Our rehabilitation service runs gait training in hospitals and day clinics, and builds and maintains its own equipment. Many patients after a stroke or spinal injury cannot move their legs through a step. Two therapists now lift and place those legs by hand, and tire within minutes.

We need a wearable walking trainer with powered hips and knees, and a stool on which it is put on and parked. The patient balances on crutches, and leans on them when he rises. One therapist walks behind and steadies him. The feet must not drag in the swing. After a stop or a power failure the legs must stay held, yet a helper must be able to free them without power or tools.

It is used indoors, one patient after another, and is wiped with disinfectant in between. It charges from our 36 V battery chargers.

Our workshop mills, turns, welds, sews, prints, and works sheet and wood. Regular suppliers cast, forge, mould, extrude, cut gears, wind springs, harden, coat and assemble electronics.

| Item | Target or limit |
|---|---|
| Built a year | 60 |
| Patient | up to 100 kg, 1.65 to 1.85 m tall, hips up to 430 mm wide |
| Shoe | up to 105 mm wide |
| Hip movement | 15° back to 100° forward |
| Knee movement | straight to 95° bent |
| Hip and knee speed | at least 130°/s |
| Mass with stool | at most 31.3 kg |
| Width at widest setting | at most 740 mm, for clinic doors |
| Running time | 2 h at 150 W average |
| Patient leaning on the thigh near the knee | 500 N |
| Thigh against its support | 500 N |
| Therapist's backward pull | 300 N |
| Seat load | 1,000 N |
| Closing gaps behind the knee | at least 25 mm (ISO 13854) |
| Refit for the next patient | 15 min |
| Cost to build | 20,000 euros |

The designer's answer:

## What a step asks of the joints

A 100 kg patient's leg weighs about 16 kg, centred some 0.38 m from the hip. Held out level it asks 16 × 9.81 × 0.38 = 60 N m. The device's own leg adds to that, and walking should need about 70 N m at the hip, an estimate still to be tested. I aim for 100 N m at peak and 40 N m continuously.

His weight passes through shoe and footplate into the floor, so the frame carries only itself and the joint torques. With the thigh level, lifting half his weight would ask 500 N × 0.44 m = 220 N m of a knee. He must therefore lean forward and push on the crutches as he rises.

## Four drives inside a 740 mm doorway

| Layout | Result |
|---|---|
| Gearmotor across each hip | 430 + 2 × (78 + 70 + 16) = 758 mm before any housing: too wide |
| Screw and crank along the thigh | over 135° of hip travel, the crank keeps cos 67.5° = 38% of its lever at the ends |
| Strain wave reducers at the joints | narrow, but at a planning figure of 2,000 euros each, four take 40% of the cost |
| Gearmotor along the thigh, bevel pair at the joint | 661 mm over the clamp levers: chosen |

Each drive reaches 232 mm from its joint. Two make 464 mm, but the shortest thigh is 370 mm, so the motors must pass each other. Tilting both by 7° sets their axes 370 × sin 7° = 45 mm apart. A gearhead passing a brake needs 26 + 17 = 43 mm.

## From motor to joint

All four drives are alike. A 150 W motor gives 0.28 N m, and 0.7 N m at peak. A 66:1 planetary gearhead and a 15/45 bevel pair make 198:1. At 72% efficiency the joint gets 0.7 × 198 × 0.72 = 100 N m at peak and 40 N m continuously. At 4,950 rpm it turns at 150°/s.

At peak the teeth carry 100 N m / 39 mm = 2.6 kN. That calls for case-hardened 16MnCr5. Straight teeth always push the pinion away from the joint, so a ground shim at its bearing sets the mesh. They can be ball-milled without special cutters, which suits 240 pairs a year, though it costs machine hours. The gearhead must allow 100 / 3 = 33 N m for short times.

Two 61808 bearings carry the joint shaft. Dowels pass its torque to a fork of two levers. If one lever took it all, each of its two dowels would see 100 N m / 31 mm = 3.2 kN. Steel pins in arc slots stop the joint at the ends of its range.

A spring-applied brake on each motor holds 0.5 × 198 = 99 N m. To free a joint, a helper pulls a plug from its cover and keeps the cord taut. Letting go shuts the brake again.

## One frame for 1.65 to 1.85 m

By common body proportions (0.245 and 0.285 of height), the thigh measures 404 to 453 mm. Knee to insole is 490 to 547 mm with a 20 mm shoe sole. Exchangeable legs would mean dismantling the fork for each patient, so I use slides with scales. The two drive housings slide apart on rails, from 370 to 490 mm, and the shank gives 475 to 555 mm. Each slide has a cam lever for fitting and at least one screw to secure it.

The pelvic arms slide in a milled channel, which the back plate closes. Closing it raises the torsion constant from about 10,600 to 254,000 mm⁴, less what the flange windows cost. One hip at +100 N m and the other at −100 N m load each plate screw, at 26 mm pitch, with about 0.8 kN. Its 4.5 kN preload holds that only if friction reaches 0.18. Whether the anodised faces give that must be measured before release; if not, the plate needs dowels.

## Feet that neither drag nor fold

A driven ankle would add two more drives to a mass that is already tight. A spring behind each ankle lifts the toes instead. In neutral it is squeezed 14 mm at 8 N/mm and acts at 31 mm, giving 3.5 N m. Foot, shoe and plate, about 3 kg at 60 mm, need 1.8 N m. An adjustable screw stops the shank from folding forward. The shank leans 7° inward to bring the foot under the patient.

## Pieces for sixty a year

A mould for the 250 × 284 mm back case, at perhaps 20,000 euros, would add 333 euros to each of the first 60. Printing needs no tool.

| Pieces | Material | Process and what it asks |
|---|---|---|
| Housing sides, levers, hip brackets, rails, ankle brackets | aluminium 7075-T6 | milled; pocket corners to cutter radius |
| Pelvic beam, uprights, motor mounts | aluminium 6061-T6 | milled; bearing and adapter faces in one holding |
| Pelvic arms; shank tubes | 7075-T6; 6061-T6 box section | sawn, drilled or slotted |
| Cuff shells, cuff brackets, footplates | aluminium 7075-T6 | laser-cut; shells rolled to wide radii |
| Covers, guards, sleeves | 5052-H32; the knee's front cover 7075-T6 | laser-cut, rolled or folded |
| Joint shafts | aluminium 7075-T6 | turned, then drilled |
| Bevel gears | 16MnCr5 | turned, ball-milled, hardened, ground |
| Back case and lid, heel cups, gear cases | PA12 | printed; wide holes for scatter |
| Handles | aluminium 6061-T4 tube | bent |
| Corset, pads, straps | fabric | cut, heat-set, sewn |
| Stool | S235 tube, plywood, foam | sawn, routed |

Bought parts include gearmotors, brakes, bearings, encoders, buckles, battery, stop button and tablet.

## Cables that cross only the hip

The 36 V, 10 Ah battery sits in the back case. One cable a side follows the pelvic arm and crosses the hip in a loop. A second joins the two thigh housings, with slack for 120 mm of travel. Each servo board sits in its own drive's housing, so nothing crosses the knee. The price is that the foot has no contact sensor.

## Building it and reaching into it

Pinion, gearhead, motor and brake are built as a unit and laid into one housing side. The greased gears are shut in their case before the other side goes on. One rail joins the two housings while they are still open, the other once they are closed; then come levers, shank and foot. The legs hang on the pelvic frame before back module and corset are fitted. A servo board comes off with its cover, leaving the joint whole. At the hip the knee's front cover must come off first, at the knee the thigh cuff's bracket and the thigh sleeves.

## Check against the brief

The model that follows still lacks the common brake pulls named below; they, the buyer's answers and the other open points hold up its release.

| Target | Verdict |
|---|---|
| 60 a year | met by processes without moulds |
| Patient size | met by the frame: slides cover both lengths, with 473 mm between screw heads at the hips; fit of corset and cuffs on the largest patients to be tested |
| 100 kg patient | open: from level thighs both knees lift 2 × 100 / 0.44 = 455 N of his 981 N; what lean and crutches must add has to be worked out, then tested in walking and rising |
| Shoe 105 mm | met: 120 mm inside the cup |
| Hip and knee movement | met: −20 to 115° and 0 to 100° |
| 130°/s | met at 36 V: 150°/s; missed on a nearly empty battery, at 3 V a cell: 150 × 30 / 36 = 125°/s. Its cut-off must rise above 31.2 V, or the motors need a faster winding |
| 31.3 kg | missed: about 36.4 kg estimated; gearmotors and brakes alone take 5.1 kg, and smaller ones would cost torque. Question to the buyer: may it exceed the limit by 5.1 kg, or shall frame and stool be redesigned? |
| Width 740 mm | met: 661 mm |
| 2 h at 150 W | met with a new battery: 360 Wh against 300 Wh; one that has lost over a sixth of its capacity falls short and must be replaced |
| 36 V chargers | not shown: the ten cells in series need 42 V at the end of charge, through a 5.5 × 2.1 mm socket wired for 2 A. Question to the buyer: which voltage, current and plug do the chargers have? |
| 500 N on the thigh near the knee | to be tested: about 340 MPa in the cover at the longest thigh |
| 500 N at the thigh support | to be tested: about 165 MPa estimated in its bracket |
| 300 N backward pull | to be tested, above all at the handle's bolt holes |
| Seat 1,000 N | to be tested: with the device's weight shared evenly, aprons of 20 mm square tube would see about 150 MPa at their middle holes; a patient on the front edge puts most of it on one apron, up to 300 MPa where S235 yields at 235. The aprons are therefore 40 mm deep, which raises the section modulus at the holes from about 340 to 1,120 mm³: 300 × 340 / 1,120 = 91 MPa |
| 25 mm behind the knee | met at the frame: over 30 mm from knee block to thigh, and 82 × sin 35° − 20 = 27 mm between a lever's edge and the thin edge of the thigh sleeve, whose corner lies 82 mm from the joint. For this the knee's stop slots end at 100°; at 110° only about 15 mm would be left. The cuffs are still to be tested |
| Held after a stop, freed by hand | holding to be tested; freeing missed: four cords, each held taut, may need two helpers, and the hips' plugs face the seat while he sits. Both cords of a leg must end in one pull, within reach while he sits; their way across the thigh's 120 mm slide has to be worked out |
| Feet must not drag | to be tested |
| Disinfectant | met by metal and seat; missed by corset, pads, straps and insoles, as a wipe doesn't reach through cloth. They need wipeable covers, or a washed set for each patient with quick fasteners, since corset and straps are screwed on and insoles glued |
| Refit in 15 min | to be tested; a short thigh also needs its cuff moved, behind the pad |
| 20,000 euros | not costed: quotes and workshop hours have to be added up; bevel gears, four equal drives and printed cases serve it |

The hip is the other weak spot. Holding the tallest, heaviest patient's straight leg level asks about 107 N m by estimate, more than the 100 N m available. His leg must be raised with the knee bent. The controller must see to that, as the brake too holds only 99 N m; no such limit is in the model yet.

design.py (build123d, millimetres) builds the pieces and their assembly, and ends with product, the parts list, where each made piece names the folder of its shop programs. Its other words: bodies: what moves as one, the first standing still; joins: how the copies of a body hold; joints: a tree, each at 0 in the pose drawn; stops: copies that meet at the end of a range; couples: gears, screws, belts and cables; springs: their two ends; cables: drawn only; order: each copy with the way it comes from, and how far; show: about six seconds of the product at work; carries: the load of its use; yearly: how many are made in a year; spec: the ratings, loads, sizes and flows of such a product; drives: what moves each axis; tools: tool points with their payload; harnesses: wires and cables with their ends, holds and runs, cut to length. Part 1 of 4:

FILE: design.py
"""Lower-limb rehabilitation exoskeleton with driven hips and knees, seated on its stool. The wearer faces -x; his left is -y."""
from collections import defaultdict
from functools import cache
from math import acos, asin, atan2, copysign, cos, degrees, hypot, pi, radians, sin, tan

from build123d import *


# ---- Settings and pose
THIGH, THIGH_MIN, THIGH_MAX = 440, 370, 490
SHANK, SHANK_TRAVEL = 390, (0, 80)  # 475 to 555 from knee to insole
CLEAR_WIDTH, WIDTH_TRAVEL = 400, (-20, 40)  # 360 to 480 between the hip brackets
ANKLE_HEIGHT = 96  # 85 over the insole, where the ankle of a shod adult lies
HIP_RANGE, KNEE_RANGE, ANKLE_RANGE = (-20, 115), (0, 100), 20  # flexion from upright standing; past 100 the knee levers would come within a finger's 25 of the thigh sleeve
POSE = {"left": (78, 92, 14), "right": (78, 52.5, 20)}  # hip, knee, ankle
PITCH = {3: 0.5, 4: 0.7, 5: 0.8, 6: 1, 10: 1.5}  # ISO 261 coarse
CLEAR = {3: 3.4, 4: 4.5, 5: 5.5, 6: 6.6}  # ISO 273 medium
SINK = {4: 9, 5: 11.2}  # ISO 10642
LEAD_IN, CUT_PLAY = 0.5, 0.4  # play: round raw tube, and in printed pieces
DOWEL_D, DOWEL_L, DOWEL_IN, DOWEL_TIGHT, DOWEL_SLIP = 5, 10, 6.5, 4.98, 5.02  # ISO 2338 m6
TICK_STEP, TICK_W, TICK_DEPTH, TICK_L = 10, 1, 0.2, 8

# ---- Joint drive, four alike. Lengths along the motor are measured from the joint axis.
MOTOR_TILT = -7  # hip and knee motors pass each other in a short thigh
MODULE, PINION_TEETH, WHEEL_TEETH, FACE_WIDTH, PRESSURE_ANGLE = 2, 15, 45, 12, 20
ADDENDUM, DEDENDUM, SHIFT, BACKLASH, ROOT_R = 1.8, 2.35, 0.6, 0.1, 1  # the root's radius falls to 0.75 at the toe
CONE = MODULE / 2 * hypot(PINION_TEETH, WHEEL_TEETH)
TOE = 1 - FACE_WIDTH / CONE
WHEEL_WEB, WHEEL_BACK, WHEEL_RECESS, WHEEL_PCD, WHEEL_SCREWS = 16, 20, 66, 55, 8
JOINT_BEARING, PINION_BEARING = (40, 52, 7), (20, 42, 16)  # ISO 15: 61808, and 3004 with two rows back to back
K5, H6 = 0.01, 0.01  # ISO 286: inner rings are pressed on, outer rings slide in
BEARING_SHIM, END_PLAY, MESH_SHIM = 0.5, 0.06, 1  # shims are picked to measure
SHAFT_SHOULDER, SHAFT_NECK, SHAFT_BORE, SHAFT_COLLAR, FLANGE_D, FLANGE_T = 44, 20, 8, 48, 64, 6
SPIGOT_D, SPIGOT_L = 14, 3.5
HUB_PCD, HUB_SCREWS, HUB_DOWELS = 28, 6, 31
RING_D, RING_Z, RING_T = 68, 17, 4  # magnetic ring
HEAD_X, HEAD_W, HEAD_Z, HEAD_SCREWS, HEAD_GAP = 21.5, 10, (-2, RING_Z + RING_T), (2, 10), 0.5  # read head
MOUNT_X, MOUNT_LIP, MOUNT_LIP_D, MOUNT_W, MOUNT_H, MOUNT_R = 46.5, 1.5, 37, 68, 48, 4
MOUNT_SCREW_X, MOUNT_SCREW_Y = 57, 27
BEARING_X = MOUNT_X + MOUNT_LIP
MOUNT_END = BEARING_X + PINION_BEARING[2]
ADAPTER_T, ADAPTER_SCREWS = 4, [(x, y) for x in (-29.5, 29.5) for y in (-6.5, 6.5)]
GEARHEAD_X = MOUNT_END + ADAPTER_T
GEARHEAD_D, GEARHEAD_L, PILOT_D, PILOT_L, GEARHEAD_PCD, GEARHEAD_RATIO = 52, 78, 32, 3, 45, 66
OUTPUT_D, OUTPUT_X, KEY_W, KEY_L, KEY_X, KEY_DEPTH, KEYWAY_W, KEYWAY_TO = 12, 32.5, 4, 25, 49, 2.5, 4.06, 7.8  # DIN 6885
MOTOR_X = GEARHEAD_X + GEARHEAD_L
MOTOR_D, MOTOR_L, MOTOR_SHAFT = 40, 70, 6
BRAKE_X = MOTOR_X + MOTOR_L
BRAKE_D, BRAKE_L, BRAKE_PCD = 34, 16, 27
BRAKE_HUB_D, SHAFT_FLAT, SET_SCREW_X, SET_SCREW_L = 21, 2.5, BRAKE_X + 3.5, 6
RELEASE_AT, RELEASE_L, RELEASE_T, RELEASE_SWING = (BRAKE_X + 10, -14), 11, 6, 25  # the hand release of a brake, inside the covers
RELEASE_EYE, CORD_D = 9, 1  # a cord runs from there to a plug in the cover
PLUG_X, PLUG_HOLE, PLUG_L, PLUG_HEAD, PLUG_SQUEEZE, PLUG_PULL = 59, 10, 7, (14, 1.5), 0.6, 12  # the cord draws taut once the plug is out
END_WASHER = (16, 1.5)
GEAR_ROOM_R, GEAR_ROOF, GEAR_WALL, GEAR_GATE = 46.5, -9.2, 1.5, 24  # the case round the bevel pair
PINION_ROOM = [(27.5, 8), (31.5, 13.2), (44, 18.2), (MOUNT_X, 18.2)]  # place along the motor and radius
FELT_D, FELT_T, FELT_GRIP = 30, 3, 0.4

# ---- Thigh: x from the joint along the housing, z along the joint axis
PLATE_IN, PLATE_OUT, PLATE_R, RIM = 22, 32, 54, 10
PLATE_T = PLATE_OUT - PLATE_IN
HIP_PLATE_L, KNEE_PLATE_L = 250, 118
POCKET_X, POCKET_R, DEEP_FLOOR, SHALLOW_FLOOR = 79, 6, 30, 27
RING_POCKET_R, RING_POCKET_W, RING_POCKET_FLOOR = 37, 15, 26.5
STOP_R, STOP_D, STOP_SLOT, STOP_DEPTH, STOP_HEAD, STOP_PLAY = 35, 8, 8.6, 3.5, (16, 2), 0.4  # the pin's play is in degrees
HIP_STOP_ANGLE, KNEE_STOP_ANGLE = 155, -60  # of the pin on hip bracket and knee lever
# The pins meet the metal ends of their slots at the ends of the range; the controller slows the joint to rest before them.
HIP_STOP_ARC = (270 - HIP_STOP_ANGLE - HIP_RANGE[1] + STOP_PLAY, 270 - HIP_STOP_ANGLE - HIP_RANGE[0] - STOP_PLAY)
KNEE_STOP_ARC = (180 + KNEE_STOP_ANGLE - KNEE_RANGE[1] + STOP_PLAY, 180 + KNEE_STOP_ANGLE - KNEE_RANGE[0] - STOP_PLAY)
SPACER_D, HIP_SPACERS, KNEE_SPACERS = 9, [(37, -46), (236, -48.5)], [(37, -46)]
RAIL_Y, RAIL_W, RAIL_T, RAIL_Z, RAIL_FROM, RAIL_TO, RAIL_PLAY = 38, 24, 8, 30, 52, 317, 0.1
RAIL_SCREWS, THIGH_LOCKS, BRACKET_SCREWS = (74, 88, 102), (185, 213), (117, 141)
COVER_T, KNEE_COVER_T, GUARD_LAP, SEAM, COVER_RISE = 1.5, 2, 21, 0.4, 3.6  # the patient leans on the knee's front cover
GUARD_SCREW, HIP_REAR_SCREWS, HIP_FRONT_SCREWS, KNEE_COVER_SCREWS, EDGE_Z = 14, (28, 135, 246), (28, 112, 246), (30, 110), 27
KNEE_COVER_L, KNEE_COVER_W = 255, 70
COVER_PINS, COVER_PIN_D = [(x, 0) for x in range(83, 204, 24)] + [(242, -14), (242, 14)], 2.5
GLIDE_T, GLIDE_W, GLIDE_HEAD = 2, 12, (10, 40)  # under the knee's front cover
SEAL_T, WIPER_FROM, WIPER_TO = 3, 248, 254  # foam strips that shut the gap between the two housings; the wiper runs between the hip cover's screws
SLEEVE_T, SLEEVE_FROM, SLEEVE_TO, SLEEVE_TOP, SLEEVE_BEND, SLEEVE_PLAY = 1, 58, 250, 25, 1.5, 0.5  # in two halves that meet behind
SLEEVE_SCREWS = [(72, -19), (86, -19), (100, -19), (66, 49)]
SLEEVE_GLIDES = [(x, -19) for x in range(126, 199, 24)]  # nylon rivets, whose tips keep the sleeve off the hip plate
CABLE_ANGLE, CABLE_Z, GLAND_HOLE, GLAND_BORE, GLAND_GRIP = 192, 6, 12.3, 4.6, 16  # M12 glands; the grip is the height of their seal
SERVO_L, SERVO_W, SERVO_X, BOARD_T = 80, 42, 76, 1.6
SERVO_HOLES = [(x, y) for x in (-36, 36) for y in (-17, 17)]
SERVO_PEGS = [(-35.3, 0.66), (-35.3, 5.36)]  # of the Micro-Fit socket
SPREADER_H, SPREADER_FLOOR, SPINE_W, SPINE_SCREWS = 8, 2, 12, (-18, 0, 18)
SPREADER_ENDS, SPREADER_BOSS = (-36, 36), 4.5  # two more screws on the hip
THERMAL_PAD, THERMAL_PAD_X = (26, 12, 1), 10
TIE_MOUNT, TIE_LIFT, GUARD_TIE, ARM_TIE, SADDLE_SCREW, SADDLE_T = (10, 3.5), 5.8, 130, 9, -9, 2
LEVER_Z, LEVER_T, LEVER_NECK, LEVER_L = 32.5, 4, 40, 126
LEVER_SCREWS, LEVER_DOWELS = [(x, y) for x in (101, 115) for y in (-10, 10)], [(98.5, 0), (117, 0)]
CHEEK_POCKET_R, CHEEK_POCKET_W, CHEEK_FLOOR = 36, 26, 1.5  # on the side toward the housing
LEG_Y = CLEAR_WIDTH / 2 + LEVER_Z + LEVER_T

# ---- Shank: x down from the knee, z inward
LEAN = 7  # leaves 40 between the soles with the narrowest hips and the longest shanks
BLOCK_FROM, TENON_L, TENON_SCREWS = 94, 42, (18, 33)  # at full flexion the block stays a finger's 25 off the thigh, ISO 13854
TUBE_W, TUBE_H, TUBE_WALL, TUBE_FROM, TUBE_TO = 40, 25, 2.5, 6, 194
TENON_W, TENON_H = TUBE_W - 2 * TUBE_WALL - 0.3, TUBE_H - 2 * TUBE_WALL - 0.3
SLIDER_W, SLIDER_H, SLIDER_L, SLIDER_FOOT = 34.6, 19.6, 152, 70  # inside the tube
KINK = (SHANK - LEVER_L - SLIDER_FOOT) / cos(radians(LEAN))
LOCK_PITCH, SHANK_LOCK = 28, 164
NUT_BAR, NUT_GROOVE, SLIDER_WEB = (42, 16, 6), 26, 6
ANKLE_PIN, BUSH_D, BUSH_L, BUSH_FLANGE = 12, 14, 9, (20, 1)  # ISO 4379 bushes
CLEVIS_FLOOR, CLEVIS_W, CLEVIS_GAP, CLEVIS_R, CLEVIS_BASE = 18, 32, 22, 15, (-40, 24)
RIB_TO, RIB_H, RIB_W = 130, (19, 10), 20  # the bracket runs on along the rim of the footplate to the ball of the foot
SPUR_L, SPUR_FROM, SPUR_T, SPUR_ROOM, STOP_SCREW, STOP_SCREW_Z = 39, 13, 8, 22, (10, 35), -32  # the ankle's stops
CLEVIS_SCREWS = (-31, -4, 48, 92, 118)
CLEVIS_POCKET, CLEVIS_WEB = (-35, 23, -70, -44), 4  # in both flanks
SPRING_ARM, SPRING_D, SPRING_WIRE, SPRING_COILS, SPRING_FREE = 31, 16, 2.2, 11, 62
SEAT_T, SEAT_SPIGOT, SEAT_STUD = 4, (10.5, 4), 8
HOLDER_W, HOLDER_FROM, HOLDER_ROOF, HOLDER_TO, HOLDER_BORE, HOLDER_EAR, HOLDER_SCREWS = 24, 20, 38, 46, 20, 5, (52, 63)

# ---- Foot: x forward from the ankle, z up from the floor
SOLE_T, FOOTPLATE_T, INSOLE_T, HEEL, TOE_X, FOOT_W, FOOT_OFFSET = 4, 5, 2, 72, 200, 132, 91  # 120 inside the cup, for a shoe
FOOT_HOLE, FOOT_HOLES = 24, [(x, -38) for x in range(-16, 145, 32)] + [(x, -8) for x in range(-32, 161, 32)] + [(x, 22) for x in (16, 48, 80)]  # under the insole
CUP_WALL, CUP_H, CUP_RIM, CUP_TO = 6, 55, 24, 152
CUP_SCREWS = [(CUP_WALL / 2 - HEEL, 0)] + [(x, s * (FOOT_W - CUP_WALL) / 2) for x in (4, 53, 106, 132) for s in (-1, 1)]
FOOT_STRAP_T, FOOT_STRAP_W, FOOT_STRAP_R, FOOT_STRAP_EYE, FOOT_STRAP_SCREWS = 5, 48, 46, 14, (-6, 6)
FOOT_STRAPS = {"Instep": (26, 102), "Midfoot": (80, 80), "Toe": (132, 68)}  # place, height
FOOT_BATTEN_W, FOOT_FOLD = 14, 60  # a tongue's spare length lies folded over so many degrees

# ---- Cuffs: half width, half depth and corner radius of the pad's outside
THIGH_CUFF, THIGH_CUFF_W, THIGH_CUFF_X = (78, 90, 58), 94, 205
CALF_CUFF, CALF_X, CALF_BACK = (60, 72, 40), 102, 32  # at full flexion the two shells stay 25 apart, in either setting of the thigh cuff
CALF_STRAPS, CALF_BAND_W, CALF_BUCKLE = (-36, 36), 30, -12  # the buckles lie on the shell, behind the shank tube
CALF_SHELL_W = 2 * CALF_STRAPS[1] + CALF_BAND_W
CALF_PAD_W, SPINE_PAD_W, SHIN_PAD_W = 64, 28, 44  # from the top down, edge to edge
SHIN_PLATE_T, SHIN_PLATE_WRAP = 2, 70
PAD_T, WEBBING_T, STRAP_W, THIGH_STRAPS = 5, 1.5, 25, (-19, 19)
SHELL_T, THIGH_SHELL_W = 4, 66  # under the pads
BUCKLE_L, BUCKLE_BASE, BUCKLE_BITE, BAR_X, BAR_D = 40, 8, 0.3, 16.5, 4  # a cam buckle hangs by its bar in a stitched loop
LAP, TAIL, CLOTH_GAP = 55, 130, 0.1  # a loop's overlap, and the spare length past a buckle
BINDING_HEAD, BINDING_POST = (10, 1.2), (5, 4)  # of the straps' screws
CUFF_PITCH, CUFF_SPACER = 40, (16, 46, 2)  # the cuff is set one pitch nearer the knee for a short thigh
THIGH_SHELL_SCREWS, CALF_SHELL_SCREWS = [(s * CUFF_PITCH, y) for s in (-1, 1) for y in (-16, 16)], [(x, y) for x in (-12, 12) for y in (-21, 21)]
BRACKET_T, BRACKET_W, BRACKET_EDGE = 6, 50, 9
BRACKET_POST, BRACKET_POST_D = (98, 49), 14  # the bracket's third foot, on the rear rim of the knee plate
BRACKET_POST_H = RAIL_Z + RAIL_T - PLATE_OUT - SLEEVE_T
CLAMP_L, CLAMP_W, CLAMP_BASE, CLAMP_GAP, CLAMP_SCREW, CAP_T = 24, 60, 6, 1.5, 25, 8
CLAMP_TOP, CLAMP_HEAD, CLAMP_WEB = 49, (36, 9), 6

# ---- Pelvis and back: x backward and z up from the hip axis
BACK_X, BACK_T, BACK_W, BACK_FROM, BACK_TO, BACK_R = 128, 2.5, 250, 66, 350, 22
BACK_WINDOWS = [(10, 68, 148, 204), (10, 84, 224, 268), (10, 60, 286, 328)]
BACK_H, BACK_Z = BACK_TO - BACK_FROM, (BACK_TO + BACK_FROM) / 2
ARM_D, ARM_H, ARM_WALL, ARM_R, ARM_L, ARM_PLAY = 30, 40, 4, 4, 220, 0.3  # the wall carries the hip's torque past the slot
SLOT_RELIEF = 12  # rounds the slot's outer end, where the torque closes round it
BEAM_Z, BEAM_L, BEAM_H, BEAM_D, WIDTH_LOCK = 110, 354, 56, 34, 150
ARM_X = BACK_X + ARM_PLAY + ARM_D / 2
ARM_END = LEG_Y + LEVER_Z + LEVER_T
BEAM_SCREWS = [(y, s * 24) for y in range(-91, 92, 26) for s in (-1, 1)]
SOCKET_SCREWS = [(t * y, s * 24) for y in (132, 151, 170) for t in (-1, 1) for s in (-1, 1)]  # tie the beam's flanges over the arms
BEAM_WINDOWS, BEAM_LAND = (-52, 0, 52), 7.5  # the land before the windows holds the screws' threads
BRACKET_ANGLE = degrees(atan2(BEAM_Z, ARM_X))
BRACKET_NECK, BRACKET_HEAD, HIP_BAR_T, HIP_BAR_SCREW, HIP_BAR_BOLT = 60, (52, 76), 10, 9, 14
HANDLE_D, HANDLE_WALL, HANDLE_FROM, HANDLE_OUT, HANDLE_R, HANDLE_ANGLE, HANDLE_UP = 25, 2, 85, 80, 60, 88, 118
GRIP_D, GRIP_L, HANDLE_CAP_T = 32, 116, 3
HANDLE_BLOCK_L, HANDLE_UNDER, HANDLE_OVER, HANDLE_BOLTS = 42, 26, 17, (11, 31)
UPRIGHT_T, UPRIGHT_TIP, UPRIGHT_TO = 8, 10, 320
UPRIGHT_Y = HANDLE_FROM + HANDLE_BLOCK_L / 2
BATTEN_W, BATTEN_T, BATTEN_LOW, BATTEN_HIGH = 14, 2, (BEAM_Z - 24, BEAM_Z + 24), (205, 250, 290)  # heights of its screws in beam and upright
CORSET_BATTEN_T, TAPE_W = 4, 20
BATTEN_SCREWS = [(s * UPRIGHT_Y, z) for s in (-1, 1) for z in BATTEN_LOW + BATTEN_HIGH]
HANDLE_X, HANDLE_Z = BACK_X + BEAM_D / 2, BEAM_Z + BEAM_H / 2 + HANDLE_UNDER
CASE_D, CASE_WALL, LID_D, POST_D = 66, 2.5, 14, 12
CASE_SCREWS = [(s * 113, t * 130) for s in (-1, 1) for t in (-1, 1)]
LID_RIB_Z, LID_RIB_W, SHORT_POST = 230, 6, 12
LID_HOLE, LID_COUNTERBORE = 5, 8.6  # 1 of room round shank and head, for the scatter of two sintered pieces
LID_SCREWS = CASE_SCREWS + [(x, LID_RIB_Z - BACK_Z) for x, y in CASE_SCREWS if y > 0]
CASE_CABLE = (97, 47)  # height and depth of the leg cables' glands
BLOCK_TIE = (98, HANDLE_Z, BEAM_D)  # across, height, depth
UPRIGHT_TIE = (215, 15)  # height, depth
PANEL_DEPTH, SWITCH_Y, JACK_Y = 44, 30, 75
STOP_BUTTON, STOP_BOSS_D, STOP_BOSS_T = (-72, 302 - BACK_Z), 56, 5  # on the lid below the tablet, facing the therapist
BATTERY, BATTERY_STRAP_Z, BATTERY_STRAP_W, BATTERY_SCREW = (152, 76, 62), 201, 18, 90
BATTERY_PAD, BATTERY_SQUEEZE = (136, BATTERY_STRAP_W, 3), 1
BATTERY_TOP = BEAM_Z + BEAM_H / 2 + BATTERY[1]
POWER_BOARD, POWER_Z, MAIN_BOARD, MAIN_Z, STANDOFF_L = (200, 50), 246, (150, 54), 307, 8
POWER_HOLES = [(x, y) for x in (-95, 0, 95) for y in (-20, 20)]
MAIN_HOLES = [(x, y) for x in (-70, 70) for y in (-22, 22)]
TABLET, TABLET_Z, CRADLE_WALL, STALK_W, STALK_T = (222, 124, 9), 426, 3, 60, 3
STALK_LOW, STALK_HIGH = [(s * 18, z) for s in (-1, 1) for z in (LID_RIB_Z, 338)], [(s * 18, z) for s in (-1, 1) for z in (385, 455)]
CORSET_HALF, CORSET_FRONT, CORSET_T, CORSET_REAR_R, CORSET_FRONT_R, WING_FROM = 168, -105, 3, 53, 89, 94
CLOTH_T, LINING_T, WING_GAP = 1, 8, 12
STIFFENER_T, BACK_PAD_T, CORSET_FROM, CORSET_WAIST, CHEST_FRONT, CHEST_SIDE, CORSET_TO = 2, 20, 20, 163, 240, 300, 345
CORSET_BACK = BACK_X - BACK_T - STIFFENER_T - WEBBING_T  # the trunk belts pass between wings and stiffener
BELLY_FRONT, BELLY_TO = 100, CORSET_WAIST - 3  # lining and belt end over the seated thigh, and the bare knit below folds away
SEAM_W, SEAM_DEPTH, BELLY_SEAMS, CHEST_SEAMS = 1.2, 0.25, (26, 66, 104), (170, 234, 270)  # quilting
TRUNK_LAP, TRUNK_FOLD = 90, 70  # with the part that is folded back, a trunk belt has 350 to spare
TRUNK_STRAP_W, TRUNK_STRAPS, SHOULDER_W, SHOULDER_Y, SHOULDER_SLOPE, SHOULDER_R = 50, (BATTEN_LOW[1], BATTEN_HIGH[0]), 50, 55, 25, 15
SHOULDER_HANG, SHOULDER_BUCKLE, SHOULDER_ROOT_R, SHOULDER_END, STRAP_PLATE_Z, STRAP_PLATE_W, STRAP_PLATE_SCREWS = 70, 115, 8, 382, 366, 14, (-10, 10)
SHOULDER_SCREWS = [(s * SHOULDER_Y + y, STRAP_PLATE_Z) for s in (-1, 1) for y in STRAP_PLATE_SCREWS]

# ---- Stool
STOOL_AT, SEAT_D, SEAT_W, SEAT_R, SEAT_TOP = (124, -26), 440, 604, 40, 491
BOARD_PLY, CUSHION_T, CUSHION_EDGE, SEAT_COVER_T = 12, 24, 12, 1
STOOL_LEG_X, STOOL_LEG_Y, STOOL_LEG_D, STOOL_LEG_WALL, GLIDE_H = 190, 262, 40, 1.5, 20
SEAT_UNDER = SEAT_TOP - SEAT_COVER_T - CUSHION_T - BOARD_PLY
ANGLE_T, ANGLE_BEND, ANGLE_W, ANGLE_DOWN, ANGLE_ALONG, LEG_BOLTS, ANGLE_SCREWS = 6, 10, 40, 90, 70, (45, 72), (32, 60)
LEG_HOLE, LEG_SLEEVE = 6.3, (10, 1.5, 35.5)  # close holes, and sleeves (diameter, wall, length) that keep the bolts from crushing the tube
APRON_W, APRON_H, APRON_L, APRON_ACCESS, APRON_SCREWS = 20, 40, 480, 12, (-200, 0, 200)  # either apron can carry the whole load

# ---- Pins of the plugs, from pin 1 on
BUS_PINS = "VM VM VL CANH GND GND RUN CANL"
MOTOR_PINS, SENSOR_PINS, ANGLE_PINS, BRAKE_PINS = "U V W", "+3V3 GND HALL1 HALL2 HALL3 ENC_A ENC_B INDEX", "+3V3 GND CLOCK DATA", "VBRAKE BRAKE"
BATTERY_PINS, CHARGE_PINS, SWITCH_PINS, STOP_PINS = "GND VBAT", "CHARGE GND", "VKEY VL", "STOP_A STOP_B VL RUN"
LINK_PINS = "+5V GND CANH CANL ENABLE VL_SENSE RUN_SENSE CHARGE_SENSE"

SUB = Mode.SUBTRACT
UP, DOWN = (Align.CENTER, Align.CENTER, Align.MIN), (Align.CENTER, Align.CENTER, Align.MAX)
FLIP = Rot(180, 0, 0)
X, Y, Z = Vector(1, 0, 0), Vector(0, 1, 0), Vector(0, 0, 1)


# ======== Features that many pieces share

def polar(r, angle):
    return r * cos(radians(angle)), r * sin(radians(angle))


def circle_of(pcd, count, z, first=0):
    return [(*polar(pcd / 2, first + 360 * k / count), z) for k in range(count)]


def on_motor(x, y):
    """A point of the motor's slanted frame, in the housing's."""
    return polar(hypot(x, y), degrees(atan2(y, x)) + MOTOR_TILT)


def level(points, z):
    return [(x, y, z) for x, y in points]


def facing(point, out):
    return Plane(origin=point, z_dir=out).location


def holes(mouths, d, depth, out=Z, sink=0):
    """Holes in a face that looks toward out, countersunk to the diameter sink."""
    with Locations(*[facing(mouth, out) for mouth in mouths]):
        Cylinder(d / 2, depth, align=DOWN, mode=SUB)
        if sink:
            Cone(d / 2, sink / 2, (sink - d) / 2, align=DOWN, mode=SUB)


def rect(x0, x1, y0, y1, r=0):
    with BuildSketch(mode=Mode.PRIVATE) as outline:
        with Locations(((x0 + x1) / 2, (y0 + y1) / 2)):
            RectangleRounded(x1 - x0, y1 - y0, r) if r else Rectangle(x1 - x0, y1 - y0)
    return outline.sketch


def panel(w, h, r=0):
    return rect(-w / 2, w / 2, -h / 2, h / 2, r)


def slot(x0, x1, w, y=0):
    with BuildSketch(mode=Mode.PRIVATE) as outline:
        with Locations(((x0 + x1) / 2, y)):
            SlotOverall(x1 - x0, w)
    return outline.sketch


def ticks(first, travel, y=0):
    with BuildSketch(mode=Mode.PRIVATE) as marks:
        with Locations(*[(first + x, y) for x in range(0, int(travel) + 1, TICK_STEP)]):
            SlotOverall(TICK_L, TICK_W, rotation=90)
    return marks.sketch


def prism(sketch, z0, z1, mode=Mode.ADD, plane=Plane.XY):
    """Extrudes a sketch from z0 to z1 of a plane."""
    extrude(plane.offset(z0) * sketch, z1 - z0, dir=plane.z_dir, mode=mode)


def turned(profile, mode=Mode.ADD):
    """Revolves a half section of (radius, z) about z."""
    with BuildSketch(Plane.XZ, mode=Mode.PRIVATE) as half:
        Polygon(*profile, align=None)
    revolve(half.sketch, Axis.Z, mode=mode)


def ring(bore, d, z0, z1):
    return [(bore / 2, z0), (d / 2, z0), (d / 2, z1), (bore / 2, z1)]


def stations(strip):
    """A strip is (thickness, start, heading, run); a run has straights and (angle, inner radius) bends, and the thickness lies on its left.
    Gives start, middle and end of each stretch, as (point, heading)."""
    t, point, heading, run = strip
    point, out = Vector(point), []
    for stretch in run:
        if isinstance(stretch, tuple):
            angle, r = stretch
            arm = r + t if angle > 0 else -r
            centre = point + Vector(polar(arm, heading + 90))
            out.append([(centre - Vector(polar(arm, heading + 90 + f * angle)), heading + f * angle) for f in (0, 0.5, 1)])
        else:
            out.append([(point + Vector(polar(f * stretch, heading)), heading) for f in (0, 0.5, 1)])
        point, heading = out[-1][-1]
    return out


def bent(strip):
    """The section of a bent strip."""
    stretches = stations(strip)
    with BuildSketch(mode=Mode.PRIVATE) as outline:
        with BuildLine():
            for stretch in stretches:
                for side in (0, strip[0]):
                    a, b, c = [p + Vector(polar(side, h + 90)) for p, h in stretch]
                    Line(a, c) if stretch[0][1] == stretch[2][1] else ThreePointArc(a, b, c)
            for p, h in (stretches[0][0], stretches[-1][-1]):
                Line(p, p + Vector(polar(strip[0], h + 90)))
        make_face()
    return outline.sketch


def band(strip, width, mouths=(), out=Y, d=CLEAR[4]):
    with BuildPart() as piece:
        prism(bent(strip), -width / 2, width / 2)
        if mouths:
            holes(mouths, d, strip[0], out)
    return piece.part


def taut(*stops):
    """The strip of webbing that runs from a point round rolls to a point. Each is (x, y, inner radius): 0 for a point, negative for a turn to the right."""
    arms, headings, run = [r + WEBBING_T * (r > 0) for _, _, r in stops], [], []
    for (x0, y0, r), (x1, y1, _), a0, a1 in zip(stops, stops[1:], arms, arms[1:]):
        apart = hypot(x1 - x0, y1 - y0)
        skew = asin((a1 - a0) / apart)
        headings.append(degrees(atan2(y1 - y0, x1 - x0) - skew))
        if r:
            run.append(((headings[-1] - headings[-2]) % copysign(360, r), abs(r)))
        run.append(apart * cos(skew))
    return WEBBING_T, stops[0][:2], headings[0], run


BAR = (BAR_X, WEBBING_T + BAR_D / 2, BAR_D / 2)
DOUBLED = 2 * WEBBING_T + 3 * CLOTH_GAP


def on_curve(x, r, height, lap=LAP):
    """A point behind a buckle's bar, over a face that falls away from x on with the radius r. The origin is under the buckle's middle."""
    across, up = polar(r + height, 90 - degrees((lap + BAR_X - x) / r))
    return x + across, up - r, 0


def loop(x, r, lap=LAP):
    """From the end that is box-stitched onto the strap, round the bar and back onto that face."""
    return on_curve(x, r, DOUBLED, lap), (x, -r, r + WEBBING_T + CLOTH_GAP), BAR, (x, -r, -r)


def hexagon(across):
    with BuildSketch(mode=Mode.PRIVATE) as outline:
        RegularPolygon(across / 2, 6, major_radius=False)
    return outline.sketch


def mirrored(piece):
    with BuildPart() as other:
        add(piece)
        mirror(about=Plane.XY, mode=Mode.REPLACE)
    return other.part


# ======== Joint drive

def cone_of(teeth):
    """Pitch cone angle and profile shift."""
    return atan2(teeth, PINION_TEETH + WHEEL_TEETH - teeth), SHIFT if teeth == PINION_TEETH else -SHIFT


def on_cone(teeth, share, height):
    """(radius, z) at a share of the cone distance and a height over the pitch cone; the apex is the origin."""
    angle, _ = cone_of(teeth)
    return share * (CONE * sin(angle) + height * cos(angle)), share * (CONE * cos(angle) - height * sin(angle))


def tooth_gap(teeth, share=1):
    """The involute gap on the back cone: x is the height over the pitch cone."""
    angle, shift = cone_of(teeth)
    pitch_r, pressure = CONE * tan(angle), radians(PRESSURE_ANGLE)
    half = (pi * MODULE / 2 - 2 * shift * tan(pressure) + BACKLASH) / (2 * pitch_r) - tan(pressure) + pressure
    flank = []
    for k in range(5):
        r = pitch_r + shift - DEDENDUM + k * (ADDENDUM + DEDENDUM + 0.5) / 4
        roll = acos(min(1, pitch_r * cos(pressure) / r))
        x, y = polar(r, degrees(half + tan(roll) - roll))
        flank.append((share * (x - pitch_r), share * y))
    other = [(x, -y) for x, y in flank]
    with BuildSketch(mode=Mode.PRIVATE) as gap:
        with BuildLine():
            Spline(*flank)
            Spline(*other)
            Line(flank[0], other[0])
            Line(flank[-1], other[-1])
        make_face()
        fillet(gap.vertices().sort_by(Axis.X)[:2], share * ROOT_R)
    return gap.sketch


def gap_plane(teeth, share=1):
    angle, _ = cone_of(teeth)
    along = Vector(sin(angle), 0, cos(angle))
    return Plane(along * share * CONE, (cos(angle), 0, -sin(angle)), along)


def cut_teeth(teeth):
    gap = loft([gap_plane(teeth, share) * tooth_gap(teeth, share) for share in (TOE - 0.07, 1.1)], ruled=True, mode=Mode.PRIVATE)
    with PolarLocations(0, teeth):
        add(gap, mode=SUB)


PINION_TOE = on_cone(PINION_TEETH, TOE, ADDENDUM + SHIFT)[1]
PINION_SHOULDER, PINION_END = BEARING_X - MESH_SHIM, MOUNT_END
UNDERCUT_R, UNDERCUT_AT = 0.6, PINION_BEARING[0] / 2 - 0.6  # for the grinding wheel and against quench cracks
KEYWAY = [(x, s * y) for s in (1, -1) for x, y in [(0, KEYWAY_W / 2), (0.3 - KEYWAY_TO, KEYWAY_W / 2), (-KEYWAY_TO, KEYWAY_W / 2 - 0.3)][::s]]  # under a tooth, not a gap


def pinion_profile(stock=0):
    bore, hub, shoulder = OUTPUT_D / 2 - stock, (PINION_BEARING[0] + K5) / 2 + stock, PINION_BEARING[0] / 2 + 2
    heel = on_cone(PINION_TEETH, 1, -DEDENDUM)
    return [(bore, PINION_TOE), *(on_cone(PINION_TEETH, share, ADDENDUM + SHIFT) for share in (TOE, 1)), heel, (shoulder, heel[1] + 0.8), (shoulder, PINION_SHOULDER),
            (hub, PINION_SHOULDER), (hub, PINION_END - LEAD_IN - stock), (hub - LEAD_IN - stock, PINION_END), (bore, PINION_END)]


def wheel_profile(stock=0):
    bore, (toe, heel) = SHAFT_SHOULDER / 2 - stock, (on_cone(WHEEL_TEETH, share, ADDENDUM - SHIFT) for share in (TOE, 1))
    return [(bore, WHEEL_WEB + LEAD_IN + stock), (bore + LEAD_IN + stock, WHEEL_WEB), (WHEEL_RECESS / 2 - 0.7, WHEEL_WEB), (WHEEL_RECESS / 2, WHEEL_WEB - 0.7), (WHEEL_RECESS / 2, toe[1]), toe, heel,
            (heel[0], WHEEL_BACK - LEAD_IN), (heel[0] - LEAD_IN, WHEEL_BACK), (bore, WHEEL_BACK)]


@cache
def make_bevel_pinion():
    with BuildPart() as pinion:
        turned(pinion_profile())
        with BuildSketch(Plane.XY.offset(PINION_TOE)):
            Polygon(*KEYWAY, align=None)
        extrude(amount=PINION_END - PINION_TOE, dir=Z, mode=SUB)
        with Locations((0, 0, PINION_SHOULDER + UNDERCUT_R + 0.01)):
            Torus(UNDERCUT_AT + UNDERCUT_R, UNDERCUT_R, mode=SUB)
        cut_teeth(PINION_TEETH)
    return pinion.part


@cache
def make_bevel_wheel():
    with BuildPart() as wheel:
        turned(wheel_profile())
        holes(circle_of(WHEEL_PCD, WHEEL_SCREWS, WHEEL_BACK), CLEAR[4], WHEEL_BACK - WHEEL_WEB, sink=SINK[4])
        cut_teeth(WHEEL_TEETH)
    return wheel.part


def shaft_profile():
    journal, shoulder, spigot, tip = (JOINT_BEARING[0] + K5) / 2, SHAFT_SHOULDER / 2 - 0.02, SPIGOT_D / 2 - 0.02, LEVER_Z + SPIGOT_L
    end = [(shoulder, PLATE_IN), (journal, PLATE_IN), (journal, LEVER_Z - LEAD_IN), (journal - LEAD_IN, LEVER_Z), (spigot, LEVER_Z),
           (spigot, tip - LEAD_IN), (spigot - LEAD_IN, tip), (SHAFT_BORE / 2, tip)]
    middle = [(shoulder, -WHEEL_WEB), (FLANGE_D / 2, -WHEEL_WEB), (FLANGE_D / 2, FLANGE_T - WHEEL_WEB), (SHAFT_NECK / 2, FLANGE_T - WHEEL_WEB),
              (SHAFT_NECK / 2, RING_Z - 2), (SHAFT_COLLAR / 2, RING_Z - 2), (SHAFT_COLLAR / 2, RING_Z), (shoulder, RING_Z)]
    return [(r, -z) for r, z in reversed(end)] + middle + end


@cache
def make_joint_shaft():
    with BuildPart() as shaft:
        turned(shaft_profile())
        holes(circle_of(WHEEL_PCD, WHEEL_SCREWS, -WHEEL_WEB), 4, FLANGE_T, -Z)
        for side in (-1, 1):
            holes(circle_of(HUB_PCD, HUB_SCREWS, side * LEVER_Z), 6, 14, side * Z)
            holes(circle_of(HUB_DOWELS, 2, side * LEVER_Z, 90), DOWEL_TIGHT, DOWEL_IN + 1, side * Z)
    return shaft.part


@cache
def make_motor_mount():
    """z along the motor, y along the joint axis. The pinion's bearing lies between its lip and the gearhead's adapter."""
    _, outer, width = PINION_BEARING
    with BuildPart() as mount:
        prism(rect(-MOUNT_W / 2, MOUNT_W / 2, MOUNT_X, MOUNT_END, MOUNT_R), -MOUNT_H / 2, MOUNT_H / 2, plane=Plane.XZ)
        holes([(0, 0, MOUNT_END)], outer + H6, width, sink=outer + 2 * LEAD_IN)
        holes([(0, 0, BEARING_X)], MOUNT_LIP_D, MOUNT_LIP)
        holes(level(ADAPTER_SCREWS, MOUNT_END), 4, 10)
        holes([(MOUNT_SCREW_Y, y, MOUNT_X) for y in HEAD_SCREWS], 3, 6.6, -Z)
        for side in (-1, 1):
            holes([(s * MOUNT_SCREW_Y, side * MOUNT_H / 2, MOUNT_SCREW_X) for s in (-1, 1)], 5, 13, side * Y)
    return mount.part


@cache
def make_gearhead_adapter():
    with BuildPart() as adapter:
        prism(panel(MOUNT_W, MOUNT_H - 1, 16), MOUNT_END, GEARHEAD_X)
        holes([(0, 0, GEARHEAD_X)], PILOT_D, ADAPTER_T, sink=PILOT_D + 2 * LEAD_IN)
        holes(circle_of(GEARHEAD_PCD, 4, MOUNT_END, 45), CLEAR[5], ADAPTER_T, -Z, SINK[5])
        holes(level(ADAPTER_SCREWS, GEARHEAD_X), CLEAR[4], ADAPTER_T)
    return adapter.part


SHIM_PROFILE = ring(PINION_BEARING[0] + 0.1, PINION_BEARING[0] + 5, PINION_SHOULDER, BEARING_X)
SPACER_PROFILE = ring(0, SPACER_D, -PLATE_IN, PLATE_IN)
SPACER_THREAD = 9.5
STOP_PIN_L = LEVER_T + STOP_DEPTH
STOP_PIN_PROFILE = [(0, -STOP_PIN_L), (STOP_D / 2 - 0.3, -STOP_PIN_L), (STOP_D / 2 + 0.02, 0.6 - STOP_PIN_L), (STOP_D / 2 + 0.02, 0), (STOP_HEAD[0] / 2, 0),
                    (STOP_HEAD[0] / 2, STOP_HEAD[1] - LEAD_IN), (STOP_HEAD[0] / 2 - LEAD_IN, STOP_HEAD[1]), (0, STOP_HEAD[1])]


@cache
def make_mesh_shim():
    with BuildPart() as shim:
        turned(SHIM_PROFILE)
    return shim.part


@cache
def make_end_washer():
    with BuildPart() as washer:
        turned(ring(CLEAR[4], END_WASHER[0], 0, END_WASHER[1]))
    return washer.part


@cache
def make_spacer():
    with BuildPart() as spacer:
        turned(SPACER_PROFILE)
        for side in (-1, 1):
            holes([(0, 0, side * PLATE_IN)], 4, SPACER_THREAD, side * Z)
    return spacer.part


@cache
def make_stop_pin():
    with BuildPart() as pin:
        turned(STOP_PIN_PROFILE)
    return pin.part


@cache
def make_bearing_shim():
    """The one behind the wheel sets the backlash, the other the end play."""
    with BuildPart() as shim:
        turned(ring(JOINT_BEARING[1] - 4, JOINT_BEARING[1] - 0.3, 0, BEARING_SHIM))
    return shim.part


def pinion_hood(wall, mode):
    (nose, r), *cone = PINION_ROOM
    with BuildSketch(mode=Mode.PRIVATE) as half:
        Polygon((nose - wall, 0), (nose - wall, r), *[(x, r + 1.1 * wall) for x, r in cone], (MOUNT_X, 0), align=None)
    revolve(half.sketch, Axis.X, mode=mode)


def gear_case(keep):
    """One half; x along the motor, z along the joint axis. With the side plate and the motor mount, the two shut the greased gears in."""
    wide = PINION_ROOM[-1][1] + 2 * GEAR_WALL
    with BuildPart() as case:
        turned(ring(0, 2 * (GEAR_ROOM_R + GEAR_WALL), -PLATE_IN, GEAR_ROOF + GEAR_WALL))
        prism(rect(0, MOUNT_X, -wide, wide), -PLATE_IN, GEAR_ROOF + GEAR_WALL)
        pinion_hood(GEAR_WALL, Mode.ADD)
        turned(ring(0, 2 * GEAR_ROOM_R, -PLATE_IN, GEAR_ROOF), SUB)
        prism(rect(0, MOUNT_END, -GEAR_GATE / 2, GEAR_GATE / 2), -PLATE_IN, GEAR_ROOF, SUB)
        pinion_hood(0, SUB)
        split(bisect_by=Plane.YZ.offset(MOUNT_X), keep=Keep.BOTTOM)
        holes([(0, 0, GEAR_ROOF + GEAR_WALL)], SHAFT_NECK + 4 * CUT_PLAY, GEAR_WALL)
        split(bisect_by=Plane.XZ, keep=keep)
    return case.part


@cache
def make_gear_case_left():
    return gear_case(Keep.TOP)


@cache
def make_gear_case_right():
    return gear_case(Keep.BOTTOM)


@cache
def make_felt_ring():
    """Wipes the shaft's neck where it leaves the gear case. It is slit once to go on; the slit is left out"""
    with BuildPart() as felt:
        turned(ring(SHAFT_NECK - FELT_GRIP, FELT_D, 0, FELT_T))
    return felt.part


@cache
def make_heat_spreader():
    spine = SPREADER_H - THERMAL_PAD[2]
    with BuildPart() as spreader:
        prism(panel(SERVO_L, SERVO_W, 3), 0, SPREADER_FLOOR)
        prism(rect(SPINE_SCREWS[0] - 4, SPINE_SCREWS[-1] + 5, -SPINE_W / 2, SPINE_W / 2, 2), 0, spine)
        with Locations(*SERVO_HOLES):
            Cylinder(3.2, SPREADER_H, align=UP)
        with Locations(*[(x, 0) for x in SPREADER_ENDS]):
            Cylinder(3.2, SPREADER_BOSS, align=UP)
        holes(level(SERVO_HOLES, SPREADER_H), 3, SPREADER_H)
        holes([(x, 0, spine) for x in SPINE_SCREWS + SPREADER_ENDS], 3, spine)
    return spreader.part


@cache
def make_thermal_pad():
    with BuildPart() as pad:
        prism(panel(*THERMAL_PAD[:2], 1), 0, THERMAL_PAD[2])
    return pad.part


def bare_board(size, screws, pegs=()):
    with BuildPart() as board:
        prism(panel(*size), 0, BOARD_T)
        holes(level(screws, BOARD_T), 3.2, BOARD_T)
        if pegs:
            holes(level(pegs, BOARD_T), 3, BOARD_T)
    return board.part


@cache
def make_servo_board():
    return bare_board((SERVO_L, SERVO_W), SERVO_HOLES, SERVO_PEGS)


@cache
def make_power_board():
    return bare_board(POWER_BOARD, POWER_HOLES)


@cache
def make_main_board():
    return bare_board(MAIN_BOARD, MAIN_HOLES)


# ======== Thigh

MOTOR_PLANE = Plane.XY.rotated((0, 0, MOTOR_TILT))
GROOVE_FROM = RAIL_FROM - 6
RELIEF_FROM = THIGH_MIN - SLEEVE_TO - 3


def arc_slot(r, w, a0, a1):
    with BuildSketch(mode=Mode.PRIVATE) as outline:
        with BuildLine():
            for edge in (r - w / 2, r + w / 2):
                ThreePointArc(polar(edge, a0), polar(edge, (a0 + a1) / 2), polar(edge, a1))
            for a, way in ((a0, -90), (a1, 90)):
                ThreePointArc(polar(r - w / 2, a), Vector(polar(r, a)) + Vector(polar(w / 2, a + way)), polar(r + w / 2, a))
        make_face()
    return outline.sketch


def plate_screws(hip):
    """Mouths of the countersunk screws into the motor mount and into the spacers."""
    mount = [(*on_motor(MOUNT_SCREW_X, s * MOUNT_SCREW_Y), PLATE_OUT if hip or s > 0 else RAIL_Z) for s in (-1, 1)]
    return mount, [(x, y, PLATE_OUT - SLEEVE_PLAY * (x > RELIEF_FROM)) for x, y in (HIP_SPACERS if hip else KNEE_SPACERS)]


def joint_end(hip, floor):
    """What hip and knee plates have in common: bearing seat, mount seat, stop slot and their screws."""
    _, outer, width = JOINT_BEARING
    holes([(0, 0, PLATE_IN)], outer + H6, width + BEARING_SHIM + END_PLAY / 2, -Z, outer + 2 * LEAD_IN)
    holes([(0, 0, PLATE_IN)], outer - 4, PLATE_T, -Z)
    prism(arc_slot(RING_POCKET_R, RING_POCKET_W, 25, 320), PLATE_IN, RING_POCKET_FLOOR, SUB)
    prism(arc_slot(RING_POCKET_R, RING_POCKET_W - 1, 170, 320), PLATE_IN, DEEP_FLOOR, SUB)  # beside the stop slot
    prism(rect(MOUNT_X - 0.05, MOUNT_END + 0.05, -MOUNT_W / 2 - 0.05, MOUNT_W / 2 + 0.05, MOUNT_R), PLATE_IN, MOUNT_H / 2, SUB, MOTOR_PLANE)
    prism(rect(MOUNT_X + 6, GEARHEAD_X + MOUNT_R, -26, 26, MOUNT_R), PLATE_IN, MOUNT_H / 2, SUB, MOTOR_PLANE)  # room for the adapter
    prism(rect(MOUNT_X + 6, POCKET_X + 20, -16, 16, POCKET_R), PLATE_IN, floor, SUB, MOTOR_PLANE)
    prism(arc_slot(STOP_R, STOP_SLOT, *(HIP_STOP_ARC if hip else KNEE_STOP_ARC)), PLATE_OUT - STOP_DEPTH, PLATE_OUT, SUB)
    for d, mouths in zip((5, 4), plate_screws(hip)):
        holes(mouths, CLEAR[d], PLATE_T, sink=SINK[d])
    for side in (-1, 1):
        holes([(GUARD_SCREW, side * PLATE_R, EDGE_Z)], 3, 6.5, side * Y)


@cache
def make_hip_plate_right():
    beyond = HIP_PLATE_L + 20
    with BuildPart() as plate:
        with BuildSketch(Plane.XY.offset(PLATE_IN)):
            Circle(PLATE_R)
            add(rect(0, HIP_PLATE_L, -PLATE_R, PLATE_R))
        extrude(amount=PLATE_T)
        prism(rect(POCKET_X, beyond, RIM - PLATE_R, 22, POCKET_R), PLATE_IN, DEEP_FLOOR, SUB)
        prism(rect(POCKET_X + 8, THIGH_LOCKS[0] - 10, 0, PLATE_R - RIM, POCKET_R), PLATE_IN, SHALLOW_FLOOR, SUB)
        prism(rect(THIGH_LOCKS[1] + 7, beyond, 0, 34, POCKET_R), PLATE_IN, SHALLOW_FLOOR, SUB)  # room for the knee's gearhead
        prism(rect(GROOVE_FROM, beyond, RAIL_Y - RAIL_W / 2, RAIL_Y + RAIL_W / 2, POCKET_R), RAIL_Z, PLATE_OUT, SUB)
        prism(rect(RELIEF_FROM, beyond, -PLATE_R, RAIL_Y), PLATE_OUT - SLEEVE_PLAY, PLATE_OUT, SUB)  # the sleeve slides over this
        prism(ticks(THIGH_MIN - RAIL_TO, THIGH_MAX - THIGH_MIN, RAIL_Y), RAIL_Z - TICK_DEPTH, RAIL_Z, SUB)  # read at the rail's end
        joint_end(True, DEEP_FLOOR)
        holes([(x, RAIL_Y, RAIL_Z) for x in THIGH_LOCKS], 6, PLATE_T)
        for side, screws in ((-1, HIP_REAR_SCREWS), (1, HIP_FRONT_SCREWS)):
            holes([(x, side * PLATE_R, EDGE_Z) for x in screws], 3, 6.5, side * Y)
    return plate.part


@cache
def make_hip_plate_left():
    return mirrored(make_hip_plate_right())


@cache
def make_knee_plate_right():
    """The knee housing lies turned end for end: its -y is the thigh's front."""
    beyond = KNEE_PLATE_L + 20
    with BuildPart() as plate:
        with BuildSketch(Plane.XY.offset(PLATE_IN)) as outline:
            Circle(PLATE_R)
            Polygon((0, PLATE_R), (0, -PLATE_R), (GUARD_LAP + 1.5, -PLATE_R), (GUARD_LAP + 5, -PLATE_R - COVER_RISE), (KNEE_PLATE_L, -PLATE_R - COVER_RISE), (KNEE_PLATE_L, PLATE_R), align=None)
            fillet(outline.vertices().sort_by_distance((GUARD_LAP, -PLATE_R))[0], 4.5)
        extrude(amount=PLATE_T)
        prism(rect(POCKET_X, beyond, -31, PLATE_R - RIM, POCKET_R), PLATE_IN, SHALLOW_FLOOR, SUB)
        prism(rect(POCKET_X, beyond, -13, PLATE_R - RIM, POCKET_R), PLATE_IN, DEEP_FLOOR, SUB)
        prism(rect(GROOVE_FROM, beyond, -RAIL_Y - RAIL_W / 2, -RAIL_Y + RAIL_W / 2, POCKET_R), RAIL_Z, PLATE_OUT, SUB)
        joint_end(False, SHALLOW_FLOOR)
        holes([(x, -RAIL_Y, RAIL_Z) for x in RAIL_SCREWS], 6, PLATE_T)
        holes(level(SLEEVE_SCREWS, PLATE_OUT), 3, PLATE_T)
        holes([(*BRACKET_POST, PLATE_OUT)], 5, PLATE_T)
        holes([(x, PLATE_R, EDGE_Z) for x in KNEE_COVER_SCREWS], 3, 6.5, Y)
        holes([(x, -PLATE_R - COVER_RISE, EDGE_Z) for x in KNEE_COVER_SCREWS], 3, 6.5, -Y)
    return plate.part


@cache
def make_knee_plate_left():
    return mirrored(make_knee_plate_right())


@cache
def make_thigh_rail():
    half = (RAIL_W - RAIL_PLAY) / 2
    with BuildPart() as rail:
        prism(rect(RAIL_FROM, RAIL_TO, -half, half, 4), -RAIL_T / 2, RAIL_T / 2)
        prism(slot(THIGH_MIN - THIGH_LOCKS[1] - 3, THIGH_MAX - THIGH_LOCKS[0] + 3, CLEAR[6]), -RAIL_T / 2, RAIL_T / 2, SUB)  # its ends are the stops
        holes([(x, 0, RAIL_T / 2) for x in RAIL_SCREWS], CLEAR[6], RAIL_T)
        holes([(x, 0, RAIL_T / 2) for x in BRACKET_SCREWS], 6, RAIL_T)
    return rail.part


def flat_cover(length, screws, row=(), t=COVER_T, width=2 * (PLATE_OUT - SLEEVE_PLAY)):
    """It carries either a servo board, on a row of screws, or the plug of a brake's release cord."""
    with BuildPart() as cover:
        prism(rect(GUARD_LAP + SEAM, length, -width / 2, width / 2, 1.5), 0, t)
        holes([(x, s * EDGE_Z, t) for x in screws for s in (-1, 1)] + [(SERVO_X + x, 0, t) for x in row], CLEAR[3], t)
        if not row:
            holes([(PLUG_X, 0, t)], PLUG_HOLE, t)
    return cover.part


@cache
def make_hip_front_cover():
    return flat_cover(HIP_PLATE_L, HIP_FRONT_SCREWS, SPINE_SCREWS + SPREADER_ENDS)


@cache
def make_hip_rear_cover():
    return flat_cover(HIP_PLATE_L, HIP_REAR_SCREWS)


@cache
def make_knee_front_cover():
    blank = flat_cover(KNEE_COVER_L, KNEE_COVER_SCREWS, t=KNEE_COVER_T, width=KNEE_COVER_W)
    with BuildPart() as cover:
        add(blank)
        holes(level(COVER_PINS, KNEE_COVER_T), COVER_PIN_D, KNEE_COVER_T)
    return cover.part

@cache
def make_glide_strip():
    """Bears on the hip's cover when the patient leans on the knee's."""
    first, last, (long, wide) = COVER_PINS[0][0], COVER_PINS[-1][0], GLIDE_HEAD
    with BuildPart() as strip:
        with BuildSketch() as outline:
            add(rect(first - GLIDE_W / 2, last, -GLIDE_W / 2, GLIDE_W / 2))
            add(rect(last - long / 2, last + long / 2, -wide / 2, wide / 2))
            fillet(outline.vertices(), 3)
        extrude(amount=-GLIDE_T)
        holes(level(COVER_PINS, 0), COVER_PIN_D + 0.1, GLIDE_T)
    return strip.part


@cache
def make_cover_wiper():
    with BuildPart() as wiper:
        prism(rect(WIPER_FROM, WIPER_TO, -PLATE_OUT, PLATE_OUT), -SEAL_T, 0)
    return wiper.part


@cache
def make_side_seal():
    """Stands on a rail, under the edge of the knee's front cover."""
    with BuildPart() as seal:
        prism(rect(RAIL_FROM + 4, WIPER_TO, -PLATE_R - COVER_RISE, (RAIL_PLAY - RAIL_W) / 2 - RAIL_Y), -SEAL_T / 2, SEAL_T / 2)
    return seal.part


@cache
def make_knee_rear_cover():
    return flat_cover(KNEE_PLATE_L, KNEE_COVER_SCREWS, SPINE_SCREWS)


GUARD_STRIP = (COVER_T, (GUARD_LAP, PLATE_R + COVER_T), 180, [GUARD_LAP, (180, PLATE_R), GUARD_LAP])
SLEEVE_LEG = SLEEVE_TOP + PLATE_R + COVER_RISE - SLEEVE_BEND
SLEEVE_STRIP = (SLEEVE_T, (-SLEEVE_TOP, -PLATE_OUT - SLEEVE_T), 0, [SLEEVE_LEG, (90, SLEEVE_BEND), PLATE_OUT - SLEEVE_BEND - SEAM / 2])


@cache
def make_knee_guard():
    with BuildPart() as guard:
        prism(bent(GUARD_STRIP), SLEEVE_PLAY - PLATE_OUT, PLATE_OUT - SLEEVE_PLAY)
        for side in (-1, 1):
            holes([(GUARD_SCREW, side * (PLATE_R + COVER_T), s * EDGE_Z) for s in (-1, 1)], CLEAR[3], COVER_T, side * Y)
    return guard.part


@cache
def make_hip_guard():
    blank = make_knee_guard()
    with BuildPart() as guard:
        add(blank)
        holes([(*polar(PLATE_R + COVER_T, CABLE_ANGLE), CABLE_Z)], GLAND_HOLE, 2 * COVER_T, Vector(polar(1, CABLE_ANGLE)))
    return guard.part


@cache
def make_thigh_sleeve_left():
    """z along the thigh from the knee, x toward the back of the thigh."""
    with BuildPart() as sleeve:
        prism(bent(SLEEVE_STRIP), SLEEVE_FROM, SLEEVE_TO)
        holes([(y, -PLATE_OUT, x) for x, y in SLEEVE_SCREWS], CLEAR[3], SLEEVE_T, Y)
        holes([(y, -PLATE_OUT, x) for x, y in SLEEVE_GLIDES], COVER_PIN_D, SLEEVE_T, Y)
        holes([(BRACKET_POST[1], -PLATE_OUT, BRACKET_POST[0])], CLEAR[5], SLEEVE_T, Y)
    return sleeve.part


@cache
def make_thigh_sleeve_right():
    return mirrored(make_thigh_sleeve_left())


def hub(stop_angle, *pockets):
    """The holes by which a lever sits on the joint shaft, its stop pin's, and its pockets. The dowels carry the torque."""
    for angles in pockets:
        prism(arc_slot(CHEEK_POCKET_R, CHEEK_POCKET_W, *angles), -LEVER_T / 2, LEVER_T / 2 - CHEEK_FLOOR, SUB)
    holes(circle_of(HUB_DOWELS, 2, LEVER_T / 2, 90), DOWEL_SLIP, LEVER_T)
    holes([(0, 0, LEVER_T / 2)], SPIGOT_D, LEVER_T, sink=SPIGOT_D + 0.8)
    holes([(0, 0, -LEVER_T / 2)], SPIGOT_D, LEVER_T, -Z, SPIGOT_D + 0.8)
    holes(circle_of(HUB_PCD, HUB_SCREWS, LEVER_T / 2), CLEAR[6], LEVER_T)
    holes([(*polar(STOP_R, stop_angle), LEVER_T / 2)], STOP_D, LEVER_T)


def on_rim(sketch):
    return [v for v in sketch.vertices() if abs(hypot(v.X, v.Y) - PLATE_R) < 0.01 and abs(v.Y) > 0.01]


@cache
def make_knee_lever_right():
    with BuildPart() as lever:
        with BuildSketch() as outline:
            Circle(PLATE_R)
            add(rect(0, LEVER_L, -LEVER_NECK / 2, LEVER_NECK / 2, 8))
            fillet(on_rim(outline), 16)
        extrude(amount=LEVER_T / 2, both=True)
        hub(KNEE_STOP_ANGLE, (50, 260))
        holes(level(LEVER_SCREWS, LEVER_T / 2), CLEAR[5], LEVER_T)
        holes(level(LEVER_DOWELS, LEVER_T / 2), DOWEL_SLIP, LEVER_T)
        holes([(STOP_R, 0, LEVER_T / 2)], 4, LEVER_T)  # for greasing the stop slot; a screw plugs it
    return lever.part


@cache
def make_knee_lever_left():
    return mirrored(make_knee_lever_right())


HIP_BAR_SCREWS = [(ARM_X + s * HIP_BAR_SCREW, BEAM_Z + t * (ARM_H + HIP_BAR_T) / 2) for s in (-1, 1) for t in (-1, 1)]


@cache
def make_hip_bracket_left():
    """x backward, y up."""
    with BuildPart() as bracket:
        with BuildSketch() as outline:
            Circle(PLATE_R)
            Rectangle(hypot(ARM_X, BEAM_Z), BRACKET_NECK, rotation=BRACKET_ANGLE, align=(Align.MIN, Align.CENTER))
            with Locations((ARM_X, BEAM_Z)):
                RectangleRounded(*BRACKET_HEAD, 8)
            offset(amount=12)
            offset(amount=-12)  # blends the neck into disc and head
            with Locations((ARM_X, BEAM_Z)):
                RectangleRounded(ARM_D + CUT_PLAY, ARM_H + CUT_PLAY, ARM_R, mode=SUB)
        extrude(amount=LEVER_T / 2, both=True)
        hub(HIP_STOP_ANGLE, (90, 115), (195, 345))
        prism(rect(PLATE_R - 6, 138, RIM - BRACKET_NECK / 2, BRACKET_NECK / 2 - RIM, 12), -LEVER_T / 2, LEVER_T / 2 - CHEEK_FLOOR, SUB, Plane.XY.rotated((0, 0, BRACKET_ANGLE)))
        holes(level(HIP_BAR_SCREWS, LEVER_T / 2), CLEAR[5], LEVER_T)
    return bracket.part


@cache
def make_hip_bracket_right():
    return mirrored(make_hip_bracket_left())


# ======== Shank and ankle

def leaning(origin, along, across):
    """A point along and across the shank's inward lean, from a place on x."""
    p = Vector(origin, 0) + Vector(polar(along, LEAN)) + Vector(polar(across, LEAN + 90))
    return p.X, p.Y


@cache
def make_knee_block():
    half, low = TENON_H / 2, LEVER_L - 5
    with BuildPart() as block:
        with BuildSketch(Plane.XZ) as outline:
            Polygon((BLOCK_FROM, -LEVER_Z), (low, -LEVER_Z), leaning(LEVER_L, 1, -half), leaning(LEVER_L, TENON_L, -half), leaning(LEVER_L, TENON_L, half), leaning(LEVER_L, 1, half),
                    (low, LEVER_Z), (BLOCK_FROM, LEVER_Z), (BLOCK_FROM, 17), (BLOCK_FROM + 18, 12), (BLOCK_FROM + 18, -12), (BLOCK_FROM, -17), align=None)
            fillet([v for v in outline.vertices() if abs(v.Y) < 20], 5.5)
        extrude(amount=TENON_W / 2, both=True)
        holes([(x, TENON_W / 2, z) for x, z in (leaning(LEVER_L, along, 0) for along in TENON_SCREWS)], 6, TENON_W, Y)
        for side in (-1, 1):
            holes(level(LEVER_SCREWS, side * LEVER_Z), 5, 11, side * Z)
            holes(level(LEVER_DOWELS, side * LEVER_Z), DOWEL_TIGHT, DOWEL_IN + 1, side * Z)
    return block.part


SHANK_LOCKS = (SHANK_LOCK - LOCK_PITCH / 2, SHANK_LOCK + LOCK_PITCH / 2)
